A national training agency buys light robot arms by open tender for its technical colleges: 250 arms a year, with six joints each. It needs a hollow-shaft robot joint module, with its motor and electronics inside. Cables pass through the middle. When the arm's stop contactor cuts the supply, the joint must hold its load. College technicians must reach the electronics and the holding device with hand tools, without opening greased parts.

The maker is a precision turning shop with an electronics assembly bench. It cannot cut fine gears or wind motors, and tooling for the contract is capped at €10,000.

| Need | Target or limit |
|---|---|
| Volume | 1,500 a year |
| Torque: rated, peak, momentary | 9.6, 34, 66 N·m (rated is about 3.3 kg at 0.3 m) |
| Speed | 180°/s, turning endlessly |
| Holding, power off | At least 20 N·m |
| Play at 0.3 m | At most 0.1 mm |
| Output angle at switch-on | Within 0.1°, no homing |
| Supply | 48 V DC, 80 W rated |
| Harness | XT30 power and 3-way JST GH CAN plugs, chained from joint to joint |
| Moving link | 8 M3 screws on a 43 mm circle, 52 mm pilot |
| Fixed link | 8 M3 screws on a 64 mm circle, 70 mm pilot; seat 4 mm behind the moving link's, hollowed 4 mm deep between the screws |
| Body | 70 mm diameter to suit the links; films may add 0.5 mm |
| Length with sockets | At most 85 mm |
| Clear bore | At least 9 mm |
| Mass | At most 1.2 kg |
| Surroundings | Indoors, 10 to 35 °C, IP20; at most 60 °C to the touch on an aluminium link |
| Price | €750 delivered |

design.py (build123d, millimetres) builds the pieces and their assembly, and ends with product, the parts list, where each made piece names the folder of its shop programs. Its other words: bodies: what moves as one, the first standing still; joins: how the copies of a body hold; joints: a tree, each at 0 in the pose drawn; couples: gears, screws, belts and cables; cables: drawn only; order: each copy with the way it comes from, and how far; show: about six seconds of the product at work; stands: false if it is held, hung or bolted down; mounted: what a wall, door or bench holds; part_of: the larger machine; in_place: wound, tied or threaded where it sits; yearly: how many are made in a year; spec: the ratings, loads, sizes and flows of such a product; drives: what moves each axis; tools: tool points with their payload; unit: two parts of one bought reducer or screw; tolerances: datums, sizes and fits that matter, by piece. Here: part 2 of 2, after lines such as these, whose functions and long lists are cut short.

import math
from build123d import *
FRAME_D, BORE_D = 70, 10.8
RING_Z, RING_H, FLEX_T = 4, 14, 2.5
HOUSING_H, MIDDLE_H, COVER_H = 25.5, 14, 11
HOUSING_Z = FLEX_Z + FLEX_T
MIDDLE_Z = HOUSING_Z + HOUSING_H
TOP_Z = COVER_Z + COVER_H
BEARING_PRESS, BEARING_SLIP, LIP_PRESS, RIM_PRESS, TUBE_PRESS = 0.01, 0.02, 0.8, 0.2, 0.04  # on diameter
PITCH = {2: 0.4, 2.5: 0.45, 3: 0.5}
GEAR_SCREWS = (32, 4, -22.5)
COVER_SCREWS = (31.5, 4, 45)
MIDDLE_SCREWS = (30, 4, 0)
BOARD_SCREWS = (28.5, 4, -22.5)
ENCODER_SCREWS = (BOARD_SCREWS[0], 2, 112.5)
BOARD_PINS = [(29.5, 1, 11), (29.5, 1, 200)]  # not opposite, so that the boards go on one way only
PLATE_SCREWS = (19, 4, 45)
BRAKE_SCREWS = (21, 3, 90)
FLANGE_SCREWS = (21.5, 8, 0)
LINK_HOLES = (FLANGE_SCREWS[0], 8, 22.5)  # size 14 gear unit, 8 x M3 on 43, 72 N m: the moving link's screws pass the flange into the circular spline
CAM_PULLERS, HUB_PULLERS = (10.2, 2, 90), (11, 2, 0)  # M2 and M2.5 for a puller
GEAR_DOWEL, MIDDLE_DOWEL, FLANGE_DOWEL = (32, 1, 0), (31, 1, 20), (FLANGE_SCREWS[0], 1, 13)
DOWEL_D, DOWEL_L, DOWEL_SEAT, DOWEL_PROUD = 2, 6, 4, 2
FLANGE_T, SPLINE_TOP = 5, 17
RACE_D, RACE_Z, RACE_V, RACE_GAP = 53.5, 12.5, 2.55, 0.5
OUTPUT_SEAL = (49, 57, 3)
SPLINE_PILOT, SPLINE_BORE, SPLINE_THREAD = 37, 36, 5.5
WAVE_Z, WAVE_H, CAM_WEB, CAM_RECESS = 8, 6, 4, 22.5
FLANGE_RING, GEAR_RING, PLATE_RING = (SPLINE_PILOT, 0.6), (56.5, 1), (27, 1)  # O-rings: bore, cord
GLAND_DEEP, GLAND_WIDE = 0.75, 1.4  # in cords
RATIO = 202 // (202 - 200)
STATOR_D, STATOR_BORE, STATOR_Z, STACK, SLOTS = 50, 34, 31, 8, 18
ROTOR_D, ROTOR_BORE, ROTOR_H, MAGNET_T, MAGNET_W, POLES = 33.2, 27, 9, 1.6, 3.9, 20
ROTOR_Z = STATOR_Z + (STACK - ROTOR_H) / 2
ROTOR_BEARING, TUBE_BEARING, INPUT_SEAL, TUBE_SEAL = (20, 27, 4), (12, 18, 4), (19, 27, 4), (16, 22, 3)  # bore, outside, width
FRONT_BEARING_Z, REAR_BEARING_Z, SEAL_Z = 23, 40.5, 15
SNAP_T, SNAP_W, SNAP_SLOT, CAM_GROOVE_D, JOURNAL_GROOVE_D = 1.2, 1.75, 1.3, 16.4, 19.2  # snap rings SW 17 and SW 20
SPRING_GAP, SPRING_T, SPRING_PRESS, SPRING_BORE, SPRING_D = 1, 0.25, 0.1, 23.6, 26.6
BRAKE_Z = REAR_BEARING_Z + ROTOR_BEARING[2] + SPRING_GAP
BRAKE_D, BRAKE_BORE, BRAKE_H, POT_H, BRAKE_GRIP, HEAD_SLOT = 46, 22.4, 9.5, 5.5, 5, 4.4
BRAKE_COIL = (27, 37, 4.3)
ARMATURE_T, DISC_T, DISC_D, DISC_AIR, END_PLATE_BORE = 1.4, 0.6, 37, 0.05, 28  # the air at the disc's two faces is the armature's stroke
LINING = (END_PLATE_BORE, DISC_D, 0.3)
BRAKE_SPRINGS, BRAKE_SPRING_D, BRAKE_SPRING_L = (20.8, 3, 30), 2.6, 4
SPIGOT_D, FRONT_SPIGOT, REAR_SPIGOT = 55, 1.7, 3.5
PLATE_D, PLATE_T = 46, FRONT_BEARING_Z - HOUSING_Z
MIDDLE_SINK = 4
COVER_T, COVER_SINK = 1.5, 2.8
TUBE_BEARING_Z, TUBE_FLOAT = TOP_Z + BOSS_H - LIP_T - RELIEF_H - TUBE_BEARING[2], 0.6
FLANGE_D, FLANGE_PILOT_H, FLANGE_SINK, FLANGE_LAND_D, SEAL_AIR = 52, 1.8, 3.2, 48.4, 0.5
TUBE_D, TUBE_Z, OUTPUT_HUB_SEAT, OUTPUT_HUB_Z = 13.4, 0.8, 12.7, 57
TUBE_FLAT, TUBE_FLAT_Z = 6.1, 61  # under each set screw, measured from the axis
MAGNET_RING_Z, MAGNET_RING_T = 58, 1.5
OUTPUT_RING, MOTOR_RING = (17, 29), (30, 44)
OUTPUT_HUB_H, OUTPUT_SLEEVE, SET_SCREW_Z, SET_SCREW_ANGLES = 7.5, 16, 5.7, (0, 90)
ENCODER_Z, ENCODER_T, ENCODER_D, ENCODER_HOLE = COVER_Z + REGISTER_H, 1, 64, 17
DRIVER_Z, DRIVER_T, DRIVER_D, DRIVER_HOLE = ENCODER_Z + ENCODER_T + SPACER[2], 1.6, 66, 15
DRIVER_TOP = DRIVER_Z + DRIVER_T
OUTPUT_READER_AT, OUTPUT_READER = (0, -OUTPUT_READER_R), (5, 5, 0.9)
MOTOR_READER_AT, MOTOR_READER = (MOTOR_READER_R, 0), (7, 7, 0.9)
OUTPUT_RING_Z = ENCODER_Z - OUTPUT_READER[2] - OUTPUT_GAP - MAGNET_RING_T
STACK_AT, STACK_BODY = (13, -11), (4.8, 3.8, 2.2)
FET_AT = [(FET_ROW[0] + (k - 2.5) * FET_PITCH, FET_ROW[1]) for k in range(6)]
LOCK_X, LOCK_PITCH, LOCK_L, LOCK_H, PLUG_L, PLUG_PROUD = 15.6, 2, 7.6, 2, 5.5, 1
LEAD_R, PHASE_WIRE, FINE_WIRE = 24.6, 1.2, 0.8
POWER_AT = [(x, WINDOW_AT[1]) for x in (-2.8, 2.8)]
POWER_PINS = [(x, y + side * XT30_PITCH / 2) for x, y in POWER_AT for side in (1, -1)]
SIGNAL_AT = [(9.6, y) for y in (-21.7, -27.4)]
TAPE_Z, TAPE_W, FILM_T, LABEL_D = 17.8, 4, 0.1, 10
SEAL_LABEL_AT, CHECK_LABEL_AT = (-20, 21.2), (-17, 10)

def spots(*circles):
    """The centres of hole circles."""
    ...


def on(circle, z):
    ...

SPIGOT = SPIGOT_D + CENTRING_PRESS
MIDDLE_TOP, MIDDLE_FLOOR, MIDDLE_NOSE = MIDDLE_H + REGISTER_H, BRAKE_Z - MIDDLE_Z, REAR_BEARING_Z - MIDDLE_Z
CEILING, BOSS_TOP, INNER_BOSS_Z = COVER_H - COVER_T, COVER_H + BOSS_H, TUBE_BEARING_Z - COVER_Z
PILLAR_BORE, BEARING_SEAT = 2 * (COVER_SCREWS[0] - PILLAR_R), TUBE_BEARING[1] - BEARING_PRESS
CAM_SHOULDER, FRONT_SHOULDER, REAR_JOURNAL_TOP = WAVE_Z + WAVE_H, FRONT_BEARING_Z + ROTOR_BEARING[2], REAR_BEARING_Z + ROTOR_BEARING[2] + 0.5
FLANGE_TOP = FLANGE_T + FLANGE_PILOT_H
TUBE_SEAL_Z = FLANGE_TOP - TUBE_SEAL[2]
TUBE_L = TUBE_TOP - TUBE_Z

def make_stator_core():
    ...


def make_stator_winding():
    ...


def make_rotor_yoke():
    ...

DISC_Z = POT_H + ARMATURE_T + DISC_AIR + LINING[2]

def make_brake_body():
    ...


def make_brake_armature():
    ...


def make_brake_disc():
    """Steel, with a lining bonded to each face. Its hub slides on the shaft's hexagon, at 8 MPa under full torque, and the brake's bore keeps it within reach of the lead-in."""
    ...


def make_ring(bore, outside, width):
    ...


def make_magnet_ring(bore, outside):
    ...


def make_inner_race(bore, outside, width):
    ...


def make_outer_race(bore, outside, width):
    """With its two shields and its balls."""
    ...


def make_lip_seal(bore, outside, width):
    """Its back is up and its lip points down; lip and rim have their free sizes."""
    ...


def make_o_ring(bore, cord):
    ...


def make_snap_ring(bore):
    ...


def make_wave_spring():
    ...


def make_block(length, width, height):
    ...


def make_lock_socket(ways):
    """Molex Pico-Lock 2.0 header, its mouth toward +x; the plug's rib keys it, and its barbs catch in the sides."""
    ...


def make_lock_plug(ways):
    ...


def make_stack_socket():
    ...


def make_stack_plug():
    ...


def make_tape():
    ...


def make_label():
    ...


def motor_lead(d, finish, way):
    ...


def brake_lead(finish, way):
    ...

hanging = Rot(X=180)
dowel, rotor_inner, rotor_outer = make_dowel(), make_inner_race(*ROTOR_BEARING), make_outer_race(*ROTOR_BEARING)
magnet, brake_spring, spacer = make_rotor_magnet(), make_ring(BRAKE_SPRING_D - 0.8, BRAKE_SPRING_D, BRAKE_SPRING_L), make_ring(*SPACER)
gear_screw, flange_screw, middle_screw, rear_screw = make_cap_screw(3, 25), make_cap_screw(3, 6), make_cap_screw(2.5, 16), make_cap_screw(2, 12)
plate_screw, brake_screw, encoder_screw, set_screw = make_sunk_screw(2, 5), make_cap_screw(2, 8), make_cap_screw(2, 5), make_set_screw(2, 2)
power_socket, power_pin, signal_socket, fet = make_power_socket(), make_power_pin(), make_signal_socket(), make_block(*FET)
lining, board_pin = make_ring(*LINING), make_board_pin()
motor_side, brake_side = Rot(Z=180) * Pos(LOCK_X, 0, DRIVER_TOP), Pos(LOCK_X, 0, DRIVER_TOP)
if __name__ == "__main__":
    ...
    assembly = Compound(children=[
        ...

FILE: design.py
        Pos(Z=FLANGE_T + OUTPUT_SEAL[2]) * hanging * make_lip_seal(*OUTPUT_SEAL),  # Output seal-1
        Pos(Z=SEAL_Z) * make_lip_seal(*INPUT_SEAL),  # Input seal-1
        Pos(Z=FLANGE_T + GLAND_DEEP * FLANGE_RING[1] / 2) * make_o_ring(*FLANGE_RING),  # Flange O-ring-1
        Pos(Z=HOUSING_Z - GLAND_DEEP * GEAR_RING[1] / 2) * make_o_ring(*GEAR_RING),  # Gear O-ring-1
        Pos(Z=FRONT_BEARING_Z + GLAND_DEEP * PLATE_RING[1] / 2) * make_o_ring(*PLATE_RING),  # Plate O-ring-1
        Pos(Z=FLANGE_TOP) * hanging * make_lip_seal(*TUBE_SEAL),  # Tube seal-1
        Pos(Z=STATOR_Z) * make_stator_core(),  # Stator core-1
        Pos(Z=STATOR_Z) * make_stator_winding(),  # Stator winding-1
        Pos(Z=ROTOR_Z) * make_rotor_yoke(),  # Rotor yoke-1
        *[Pos(Z=ROTOR_Z) * Rot(Z=360 * k / POLES) * magnet for k in range(POLES)],  # Rotor magnet
        *[Pos(Z=z) * rotor_inner for z in (FRONT_BEARING_Z, REAR_BEARING_Z)],  # Rotor bearing inner ring
        *[Pos(Z=z) * rotor_outer for z in (FRONT_BEARING_Z, REAR_BEARING_Z)],  # Rotor bearing outer ring
        Pos(Z=TUBE_BEARING_Z) * make_inner_race(*TUBE_BEARING),  # Tube bearing inner ring-1
        Pos(Z=TUBE_BEARING_Z) * make_outer_race(*TUBE_BEARING),  # Tube bearing outer ring-1
        Pos(Z=CAM_SHOULDER - CAM_WEB - SNAP_T) * make_snap_ring(CAM_GROOVE_D),  # Cam snap ring-1
        Pos(Z=FRONT_BEARING_Z - SNAP_T) * make_snap_ring(JOURNAL_GROOVE_D),  # Bearing snap ring-1
        Pos(Z=BRAKE_Z - SPRING_GAP - SPRING_PRESS) * make_wave_spring(),  # Wave spring-1
        Pos(Z=BRAKE_Z) * make_brake_body(),  # Brake body-1
        Pos(Z=BRAKE_Z + POT_H - BRAKE_COIL[2]) * make_ring(*BRAKE_COIL[:2], BRAKE_COIL[2] - 0.3),  # Brake coil-1
        Pos(Z=BRAKE_Z + POT_H) * make_brake_armature(),  # Brake armature-1
        *[Pos(p) * brake_spring for p in on(BRAKE_SPRINGS, BRAKE_Z + POT_H - BRAKE_SPRING_L)],  # Brake spring
        Pos(Z=BRAKE_Z + DISC_Z) * make_brake_disc(),  # Brake disc-1
        *[Pos(Z=BRAKE_Z + DISC_Z + z) * lining for z in (-LINING[2], DISC_T)],  # Brake lining
        Pos(Z=MAGNET_RING_Z) * make_magnet_ring(*MOTOR_RING),  # Motor encoder ring-1
        Pos(Z=OUTPUT_RING_Z) * make_magnet_ring(*OUTPUT_RING),  # Output encoder ring-1
        Pos(*OUTPUT_READER_AT, ENCODER_Z) * hanging * make_block(*OUTPUT_READER),  # Encoder chip-1
        Pos(*MOTOR_READER_AT, ENCODER_Z) * hanging * make_block(*MOTOR_READER),  # Motor encoder chip-1
        Pos(*STACK_AT, ENCODER_Z + ENCODER_T) * make_stack_plug(),  # Stacking plug-1
        Pos(*STACK_AT, DRIVER_Z) * hanging * make_stack_socket(),  # Stacking socket-1
        *[Pos(*p, DRIVER_TOP) * fet for p in FET_AT],  # MOSFET
        *[Pos(*p, DRIVER_TOP) * power_socket for p in POWER_AT],  # Power socket
        *[Pos(*p, DRIVER_TOP) * power_pin for p in POWER_PINS],  # Power pin
        *[Pos(*p, DRIVER_TOP) * signal_socket for p in SIGNAL_AT],  # Signal socket
        motor_side * make_lock_socket(6),  # Motor socket-1
        motor_side * Pos(LOCK_L / 2 + PLUG_PROUD) * make_lock_plug(6),  # Motor plug-1
        brake_side * make_lock_socket(2),  # Brake socket-1
        brake_side * Pos(LOCK_L / 2 + PLUG_PROUD) * make_lock_plug(2),  # Brake plug-1
        *[Pos(p) * spacer for p in on(BOARD_SCREWS, ENCODER_Z + ENCODER_T)],  # Spacer
        *[Pos(p) * dowel for p in on(GEAR_DOWEL, HOUSING_Z - DOWEL_PROUD) + on(MIDDLE_DOWEL, MIDDLE_Z - DOWEL_SEAT) + on(FLANGE_DOWEL, FLANGE_T - DOWEL_SEAT)],  # Dowel
        *[Pos(*p, ENCODER_Z - DOWEL_SEAT) * board_pin for p in spots(*BOARD_PINS)],  # Board pin
        *[Pos(p) * hanging * gear_screw for p in on(GEAR_SCREWS, RING_Z)],  # Gear screw
        *[Pos(p) * hanging * flange_screw for p in on(FLANGE_SCREWS, FLANGE_SINK)],  # Flange screw
        *[Pos(p) * hanging * plate_screw for p in on(PLATE_SCREWS, HOUSING_Z + 0.05)],  # Plate screw
        *[Pos(p) * brake_screw for p in on(BRAKE_SCREWS, BRAKE_Z + BRAKE_GRIP)],  # Brake screw
        *[Pos(p) * middle_screw for p in on(MIDDLE_SCREWS, ENCODER_Z - MIDDLE_SINK)],  # Middle ring screw
        *[Pos(p) * encoder_screw for p in on(ENCODER_SCREWS, ENCODER_Z + ENCODER_T)],  # Encoder screw
        *[Pos(p) * rear_screw for p in on(BOARD_SCREWS, DRIVER_TOP)],  # Board screw
        *[Pos(p) * rear_screw for p in on(COVER_SCREWS, TOP_Z - COVER_SINK)],  # Cover screw
        *[Rot(Z=a) * Location((TUBE_FLAT + 2, 0, OUTPUT_HUB_Z + SET_SCREW_Z), (0, 90, 0)) * set_screw for a in SET_SCREW_ANGLES],  # Set screw
        Pos(Z=TAPE_Z) * make_tape(),  # Tape-1
        Pos(*SEAL_LABEL_AT, TOP_Z) * make_label(),  # Warranty label-1
        Pos(*CHECK_LABEL_AT, TOP_Z) * make_label(),  # Inspection label-1
    ])


def copies(name, count):
    return [f"{name}-{k + 1}" for k in range(count)]


def bought(name, finish, material, grams, **more):
    return {"bought": name, "finish": finish, "material": material, "grams": grams, **more}


def made(folder, material, finish):
    return {"folder": folder, "material": material, "finish": finish}


def threads(circle, size, depth):
    return [{"male": False, "d": size, "pitch": PITCH[size], "from": [x, y, 0], "to": [x, y, depth]} for x, y in spots(circle)]


def step(names, way, travel):
    return {"put": names, "from": way, "travel": travel}


def band(d, z, **limits):
    """The limits of the turned face at this diameter and height, named by a point between the holes."""
    return {"at": [round(v, 3) for v in on((d / 2, 1, 45), z)[0]], **limits}


ABOVE, BELOW = [0, 0, 1], [0, 0, -1]
COAXIAL, LEVEL = 0.015, 0.02
GEAR = "strain wave reducer, size 14, 101:1, hat type with crossed roller bearing"
STATOR = "frameless motor stator 50 x 8, 48 V 80 W, 0.3 N m, with thermistor"
ROTOR = "frameless motor rotor 33 x 9, 10 pole pairs"
BRAKE = "spring-applied brake 46 x 9.5, 12 V 3 W, 0.4 N m"
XT30 = "AMASS XT30UPB-M power socket"
GEAR_PARTS = ["Output bearing ring-1", "Crossed rollers-1", "Circular spline-1", "Flexspline-1", "Output seal-1"]
BRAKE_PARTS = ["Brake body-1", "Brake coil-1", "Brake armature-1", *copies("Brake spring", 3), "Brake disc-1", *copies("Brake lining", 2)]
ROTOR_PARTS = ["Rotor yoke-1", *copies("Rotor magnet", POLES)]
READERS = ["Encoder chip-1", "Motor encoder chip-1"]
DRIVER_PARTS = [*copies("MOSFET", 6), *copies("Signal socket", 2), "Motor socket-1", "Brake socket-1"]

product = {
    "name": "Hollow-shaft robot joint module, 70 mm, 101:1",
    "yearly": 1500,
    "pieces": {
        "Motor housing": made("motor_housing", "aluminium 6061-T6", "anodised aluminium"),
        "Middle ring": made("middle_ring", "aluminium 6061-T6", "anodised aluminium"),
        "Rear cover": made("rear_cover", "aluminium 6061-T6", "anodised aluminium"),
        "Bearing plate": made("bearing_plate", "aluminium 6061-T6", "aluminium"),
        "Rotor shaft": made("rotor_shaft", "alloy steel 42CrMo4", "steel"),
        "Output flange": made("output_flange", "aluminium 7075-T6", "dark grey anodised aluminium"),
        "Cable tube": made("cable_tube", "structural steel S355", "blackened steel"),
        "Motor encoder hub": made("motor_encoder_hub", "free-cutting steel 11SMnPb30", "blackened steel"),
        "Output encoder hub": made("output_encoder_hub", "brass C360", "brass"),
        "Encoder board": made("encoder_board", "FR4", "green"),
        "Driver board": made("driver_board", "FR4", "green"),
        "Thermal pad": made("thermal_pad", "silicone", "#7fa6c9 rubber"),
        "Output bearing ring": bought(GEAR, "blackened steel", "steel", 141),
        "Crossed rollers": bought(GEAR, "steel", "steel", 10),
        "Circular spline": bought(GEAR, "steel", "steel", 86, threads=threads(FLANGE_SCREWS, 3, SPLINE_THREAD) + threads(LINK_HOLES, 3, SPLINE_THREAD)),
        "Flexspline": bought(GEAR, "steel", "steel", 38),
        "Wave generator": bought(GEAR, "steel", "steel", 9, threads=threads(CAM_PULLERS, 2, WAVE_H)),
        "Wave bearing": bought(GEAR, "steel", "steel", 11),
        "Output seal": bought(GEAR, "black rubber", "rubber NBR", 3),
        "Input seal": bought("shaft seal 19 x 27 x 4", "black rubber", "rubber NBR", 1.5),
        "Flange O-ring": {"bought": "ORING 37x0.6"},
        "Gear O-ring": {"bought": "ORING 56.5x1"},
        "Plate O-ring": {"bought": "ORING 27x1"},
        "Tube seal": bought("shaft seal 16 x 22 x 3", "black rubber", "rubber NBR", 1.2),
        "Stator core": bought(STATOR, "dark grey steel", "electrical steel", 42),
        "Stator winding": bought(STATOR, "copper", "copper", 29),
        "Rotor yoke": bought(ROTOR, "steel", "steel", 10),
        "Rotor magnet": bought(ROTOR, "nickel", "NdFeB", 0.4),
        "Rotor bearing inner ring": bought("ball bearing 6704 ZZ, 20 x 27 x 4", "steel", "steel", 2.2),
        "Rotor bearing outer ring": bought("ball bearing 6704 ZZ, 20 x 27 x 4", "steel", "steel", 3.7),
        "Tube bearing inner ring": bought("ball bearing 6701 ZZ, 12 x 18 x 4", "steel", "steel", 1.1),
        "Tube bearing outer ring": bought("ball bearing 6701 ZZ, 12 x 18 x 4", "steel", "steel", 2),
        "Cam snap ring": bought("snap ring SW 17", "blackened steel", "spring steel", 0.9, flexible=True),
        "Bearing snap ring": bought("snap ring SW 20", "blackened steel", "spring steel", 1, flexible=True),
        "Wave spring": bought("wave spring washer for 27 mm bearings, 25 N", "blackened steel", "spring steel", 0.3, flexible=True),
        "Brake body": bought(BRAKE, "zinc steel", "steel", 46),
        "Brake coil": bought(BRAKE, "copper", "copper", 13),
        "Brake armature": bought(BRAKE, "blackened steel", "steel", 14),
        "Brake spring": bought(BRAKE, "steel", "spring steel", 0.1),
        "Brake disc": bought(BRAKE, "steel", "steel", 5),
        "Brake lining": bought(BRAKE, "#6b4f35 plastic", "friction lining", 0.3),
        "Motor encoder ring": bought("nonius magnet ring 30 x 44, 32 pole pairs of 2 mm poles, 19 bit", "#33302e plastic", "bonded ferrite", 5),
        "Output encoder ring": bought("nonius magnet ring 17 x 29, 32 pole pairs of 1.28 mm poles, 19 bit", "#33302e plastic", "bonded ferrite", 3),
        "Encoder chip": bought("iC-MU off-axis encoder chip, 5 V", "black plastic", "epoxy", 0.1),
        "Motor encoder chip": bought("iC-MU200 off-axis encoder chip, 5 V", "black plastic", "epoxy", 0.15),
        "Stacking plug": bought("Hirose DF12 10-way stacking plug", "#e8e0c8 plastic", "PA6", 0.1),
        "Stacking socket": bought("Hirose DF12 10-way stacking socket", "#e8e0c8 plastic", "PA6", 0.1),
        "MOSFET": bought("MOSFET CSD19537Q3, 100 V", "black plastic", "epoxy", 0.05),
        "Power socket": bought(XT30, "#f0b01e plastic", "PA6", 0.4),
        "Power pin": bought(XT30, "gold", "brass", 0.25),
        "Signal socket": bought("JST BM03B-GHS CAN socket", "#e9dfb4 plastic", "PA6", 0.15),
        "Motor socket": bought("Molex Pico-Lock 2.0 socket, 6-way, 6.5 A", "black plastic", "PA6", 0.3),
        "Motor plug": bought("Molex Pico-Lock 2.0 plug, 6-way, 6.5 A", "white plastic", "PA6", 0.2),
        "Brake socket": bought("Molex Pico-Lock 2.0 socket, 2-way", "black plastic", "PA6", 0.15),
        "Brake plug": bought("Molex Pico-Lock 2.0 plug, 2-way", "white plastic", "PA6", 0.1),
        "Spacer": bought("solder-on spacer 2.2 x 4 x 3", "brass", "brass", 0.2),
        "Dowel": bought("slotted spring pin ISO 8752 2 x 6", "blackened steel", "spring steel", 0.09),
        "Board pin": {"bought": "ISO2338 2x10"},
        "Gear screw": {"bought": "ISO4762 M3x25", "finish": "blackened steel"},
        "Flange screw": {"bought": "ISO4762 M3x6", "finish": "blackened steel"},
        "Plate screw": {"bought": "ISO10642 M2x5", "finish": "blackened steel"},
        "Brake screw": {"bought": "ISO4762 M2x8", "finish": "blackened steel"},
        "Middle ring screw": {"bought": "ISO4762 M2.5x16", "finish": "blackened steel"},
        "Encoder screw": {"bought": "ISO4762 M2x5", "finish": "blackened steel"},
        "Board screw": {"bought": "ISO4762 M2x12", "finish": "blackened steel"},
        "Cover screw": {"bought": "ISO4762 M2x12", "finish": "blackened steel"},
        "Set screw": {"bought": "ISO4026 M2x2", "finish": "blackened steel"},
        "Tape": bought("yellow polyester tape 4 mm", "#b9ad2c plastic", "PET", 0.1, flexible=True),
        "Warranty label": bought("round white label 10 mm", "white plastic", "PET", 0.01),
        "Inspection label": bought("round pink label 10 mm", "#f7b9a0 plastic", "PET", 0.01),
    },
    "bodies": {
        "housing": ["Motor housing-1"],
        "output": ["Output flange-1", "Cable tube-1", "Tube seal-1", "Circular spline-1", "Flange O-ring-1", "Dowel-3", *copies("Flange screw", 8), "Output encoder hub-1", "Output encoder ring-1",
                   *copies("Set screw", 2), "Tube bearing inner ring-1"],
        "rotor": ["Rotor shaft-1", *ROTOR_PARTS, *copies("Rotor bearing inner ring", 2), "Wave generator-1", "Wave bearing-1", "Cam snap ring-1", "Bearing snap ring-1",
                  "Brake disc-1", *copies("Brake lining", 2), "Motor encoder hub-1", "Motor encoder ring-1"],
    },
    # The stator's epoxy sets at 120 C, so the housing presses on the bond at every working temperature.
    # Every screw is grade 12.9 and goes in with medium threadlocker. The rotor's bearings sit in H7 bores on k5 journals; the tube slides in its bearing, which comes off with the cover.
    "joins": [
        ["Stator core-1", "Motor housing-1", "glue"], ["Rotor yoke-1", "Rotor shaft-1", "glue"],
        *[[name, "Rotor shaft-1", "press"] for name in copies("Rotor bearing inner ring", 2)], ["Tube bearing outer ring-1", "Rear cover-1", "press"],
        ["Input seal-1", "Bearing plate-1", "press"], ["Dowel-1", "Motor housing-1", "press"], ["Dowel-2", "Motor housing-1", "press"], ["Dowel-3", "Output flange-1", "press"],
        ["Flexspline-1", "Motor housing-1", "press"], ["Middle ring-1", "Motor housing-1", "press"], ["Wave generator-1", "Rotor shaft-1", "press"],
        ["Cable tube-1", "Output flange-1", "press"], ["Tube seal-1", "Output flange-1", "press"], *[[name, "Middle ring-1", "press"] for name in copies("Board pin", 2)],
        ["Motor encoder hub-1", "Rotor shaft-1", "glue"],  # the flat drives it; removable retaining compound keeps it on its shoulder
        ["Motor encoder ring-1", "Motor encoder hub-1", "glue"], ["Output encoder ring-1", "Output encoder hub-1", "glue"],
        *[[name, "Driver board-1", "solder"] for name in [*DRIVER_PARTS, *copies("Power pin", 4), "Stacking socket-1"]],
        *[[name, "Encoder board-1", "solder"] for name in [*READERS, "Stacking plug-1", *copies("Spacer", 4)]],
        ["Motor plug-1", "Motor socket-1", "snap"], ["Brake plug-1", "Brake socket-1", "snap"], ["Thermal pad-1", "Rear cover-1", "glue"],
        ["Tape-1", "Flexspline-1", "glue"], ["Warranty label-1", "Rear cover-1", "glue"], ["Inspection label-1", "Rear cover-1", "glue"],
    ],
    # The spigots and bearing bores centre the rigid wave generator, and the level faces set the output encoder's gap. The tube and its bearing are held by their press fits alone.
    "tolerances": {
        "Motor housing": {"features": [band(SPIGOT, -FRONT_SPIGOT / 2, size="js6"), band(ROTOR_BEARING[1], PLATE_T + ROTOR_BEARING[2] / 2, size="H7", position=COAXIAL),
                                       band(SPIGOT_D, HOUSING_H - REAR_SPIGOT / 2, size="H6", position=COAXIAL), *[band(SPIGOT_D + 3, z, place=LEVEL) for z in (0, HOUSING_H)]]},
        "Middle ring": {"features": [band(SPIGOT, -REAR_SPIGOT / 2, size="js6"), band(ROTOR_BEARING[1], MIDDLE_NOSE + ROTOR_BEARING[2] / 2, size="H7", position=COAXIAL),
                                     *[band(SPIGOT_D + 3, z, place=LEVEL) for z in (0, MIDDLE_TOP)]]},
        "Rear cover": {"features": [band(BEARING_SEAT, INNER_BOSS_Z + TUBE_BEARING[2] / 2, size=[-0.011, 0])]},
        "Output flange": {"features": [band(TUBE_D - TUBE_PRESS, TUBE_SEAL_Z / 2, size="H6"), band(BORE_D + 1, TUBE_Z, place=LEVEL)]},
        "Cable tube": {"features": [band(TUBE_D, TUBE_L / 2, size="h6"), band(BORE_D + 1, 0, place=LEVEL)]},
        "Output encoder hub": {"features": [band(OUTPUT_SLEEVE, 0, place=LEVEL)]},
    },
    "joints": [
        {"name": "J1", "type": "hinge", "on": "housing", "moves": "output", "at": [0, 0, RACE_Z], "axis": ABOVE},  # no stop: it makes many turns
        {"name": "J1 rotor", "type": "hinge", "on": "housing", "moves": "rotor", "at": [0, 0, STATOR_Z + STACK / 2], "axis": ABOVE},
    ],
    # The wave bearing drives the circular spline through the fixed flexspline's teeth
    "couples": [{"follows": "J1 rotor", "drive": "J1", "ratio": RATIO, "between": ["Wave bearing-1", "Circular spline-1"], "unit": True}],
    "drives": [{"joint": "J1", "by": ["Stator core-1", "Rotor yoke-1"], "rated": 9.6, "peak": 34, "speed": 180, "brake": True}],
    "tools": [{"on": "Output flange-1", "at": [0, 0, 0], "payload_kg": 3.3}],
    # Supply: 24 to 48 V, 1.7 A rated and 6 A peak, on either XT30; the other chains it on. Each joint has its own 8 A fuse, and a soft-start switch charges the bus in 5 ms.
    # All on the bus is rated 100 V, and the surge diode clamps at 94 V. The robot's supply holds the chain's fuse, the stop contactor and the braking resistor, set under 55 V.
    # Stop: with the contactor open, the bus sinks, or rises if the load drives the motor. Under 20 V or over 57 V the 12 V converter is shut off in hardware:
    # gate drivers and brake lose their supply, the brake closes and takes the load's energy, and the controller restarts with the brake shut.
    # 12 V 0.5 A from that converter: gate drivers and brake. 5 V 0.5 A from a second one: encoder chips and CAN transceiver. 3.3 V 0.15 A: controller.
    # Motor: three half bridges, 5.4 A peak, through ways 1 to 3 of the motor plug. Thermistor: analogue input, ways 5 and 6.
    # Brake: low-side switch with a 14 V clamp for a fast drop, 0.25 A, through the brake plug. Both encoders: SPI, through the stacking connector. CAN: both GH sockets, through a TVS array.
    # Heat, some 20 W at rated load, leaves through the shells into the user's link; unmounted, the thermistor must cut the current back.
    "cables": [
        motor_lead(PHASE_WIRE, "red plastic", 0), motor_lead(PHASE_WIRE, "yellow plastic", 1), motor_lead(PHASE_WIRE, "black plastic", 2),
        motor_lead(FINE_WIRE, "white plastic", 4), motor_lead(FINE_WIRE, "white plastic", 5),
        brake_lead("blue plastic", 0), brake_lead("blue plastic", 1),
    ],
    # The rotor is lowered on a mandrel, which backs it while the front bearing and the wave generator are pressed on.
    # The motor's plug is passed through the slot of the still empty middle ring before that comes down.
    # The gear is greased before it goes on. The rotor is free until the brake is in, so the housing is turned round it as the wave generator enters.
    # The brake goes in released, with 12 V on its plug, and the rotor is turned until the disc drops onto its hexagon.
    "order": [
        {"put": ["Motor housing-1"]},
        step(["Stator core-1", "Stator winding-1"], ABOVE, 25),
        step(["Dowel-1"], BELOW, 8),
        step(["Dowel-2"], ABOVE, 8),
        {"group": "rotor", "steps": [{"put": ["Rotor shaft-1"]}, step(ROTOR_PARTS, ABOVE, 30), step(["Rotor bearing inner ring-2", "Rotor bearing outer ring-2"], ABOVE, 20)]},
        step(["@rotor"], ABOVE, 48),
        {"group": "middle", "steps": [{"put": ["Middle ring-1"]}, step(copies("Board pin", 2), ABOVE, 8)]},
        step(["@middle"], ABOVE, 22),
        step(copies("Middle ring screw", 4), ABOVE, 25),
        step(["Rotor bearing inner ring-1", "Rotor bearing outer ring-1"], BELOW, 25),
        step(["Bearing snap ring-1"], BELOW, 22),
        step(["Plate O-ring-1"], BELOW, 22),
        {"group": "plate", "steps": [{"put": ["Bearing plate-1"]}, step(["Input seal-1"], BELOW, 8)]},
        step(["@plate"], BELOW, 22),
        step(copies("Plate screw", 4), BELOW, 25),
        {"group": "gear", "steps": [{"put": GEAR_PARTS}, step(["Gear O-ring-1"], ABOVE, 5)]},
        step(["@gear"], BELOW, 20),
        step(copies("Gear screw", 4), BELOW, 30),
        step(["Wave generator-1", "Wave bearing-1"], BELOW, 18),
        step(["Cam snap ring-1"], BELOW, 14),
        step(["Wave spring-1"], ABOVE, 25),
        step(BRAKE_PARTS, ABOVE, 25),
        step(copies("Brake screw", 3), ABOVE, 28),
        {"group": "flange", "steps": [{"put": ["Output flange-1"]}, step(["Tube seal-1"], ABOVE, 6), step(["Dowel-3"], ABOVE, 8), step(["Flange O-ring-1"], ABOVE, 6),
                                      step(["Cable tube-1"], ABOVE, 10)]},
        step(["@flange"], BELOW, 78),
        step(copies("Flange screw", 8), BELOW, 12),
        {"group": "motor encoder", "steps": [{"put": ["Motor encoder hub-1"]}, step(["Motor encoder ring-1"], ABOVE, 5)]},
        step(["@motor encoder"], ABOVE, 22),
        {"group": "output encoder", "steps": [{"put": ["Output encoder hub-1"]}, step(["Output encoder ring-1"], ABOVE, 10)]},
        step(["@output encoder"], ABOVE, 20),
        *[step([name], [math.cos(math.radians(a)), math.sin(math.radians(a)), 0], 32) for name, a in zip(copies("Set screw", 2), SET_SCREW_ANGLES)],
        {"group": "encoder board", "steps": [{"put": ["Encoder board-1"]}, step(READERS, BELOW, 5), step(["Stacking plug-1", *copies("Spacer", 4)], ABOVE, 5)]},
        step(["@encoder board"], ABOVE, 16),
        step(copies("Encoder screw", 2), ABOVE, 18),
        {"group": "driver", "steps": [{"put": ["Driver board-1"]}, step(["Stacking socket-1"], BELOW, 5), step(DRIVER_PARTS, ABOVE, 8),
                                      *[step([f"Power socket-{k + 1}", f"Power pin-{2 * k + 1}", f"Power pin-{2 * k + 2}"], ABOVE, 15) for k in range(2)]]},
        step(["@driver"], ABOVE, 14),
        step(copies("Board screw", 4), ABOVE, 24),
        step(["Motor plug-1"], [-1, 0, 0], 24),
        step(["Brake plug-1"], [1, 0, 0], 24),
        {"group": "cover", "steps": [{"put": ["Rear cover-1"]}, step(["Tube bearing inner ring-1", "Tube bearing outer ring-1"], BELOW, 14), step(["Thermal pad-1"], BELOW, 12)]},
        step(["@cover"], ABOVE, 20),
        step(copies("Cover screw", 4), ABOVE, 22),
        step(["Warranty label-1", "Inspection label-1"], ABOVE, 8),
        {"put": ["Tape-1"], "in_place": "wound"},
    ],
    "show": [{"move": {"J1": 180}, "seconds": 1.6}, {"move": {"J1": -180}, "seconds": 3.2}, {"move": {"J1": 0}, "seconds": 1.6}],
    "part_of": "robot arm",
    "stands": False,
    "mounted": ["Output bearing ring-1"],
    "spec": {"grams": 1080, "volts": 48, "watts": 80, "mates": [["Output flange-1", "PCD 43"], ["Output bearing ring-1", "PCD 64"]],
             "loads": [{"joint": "J1", "newton_metres": 66}]},  # the momentary rating
}
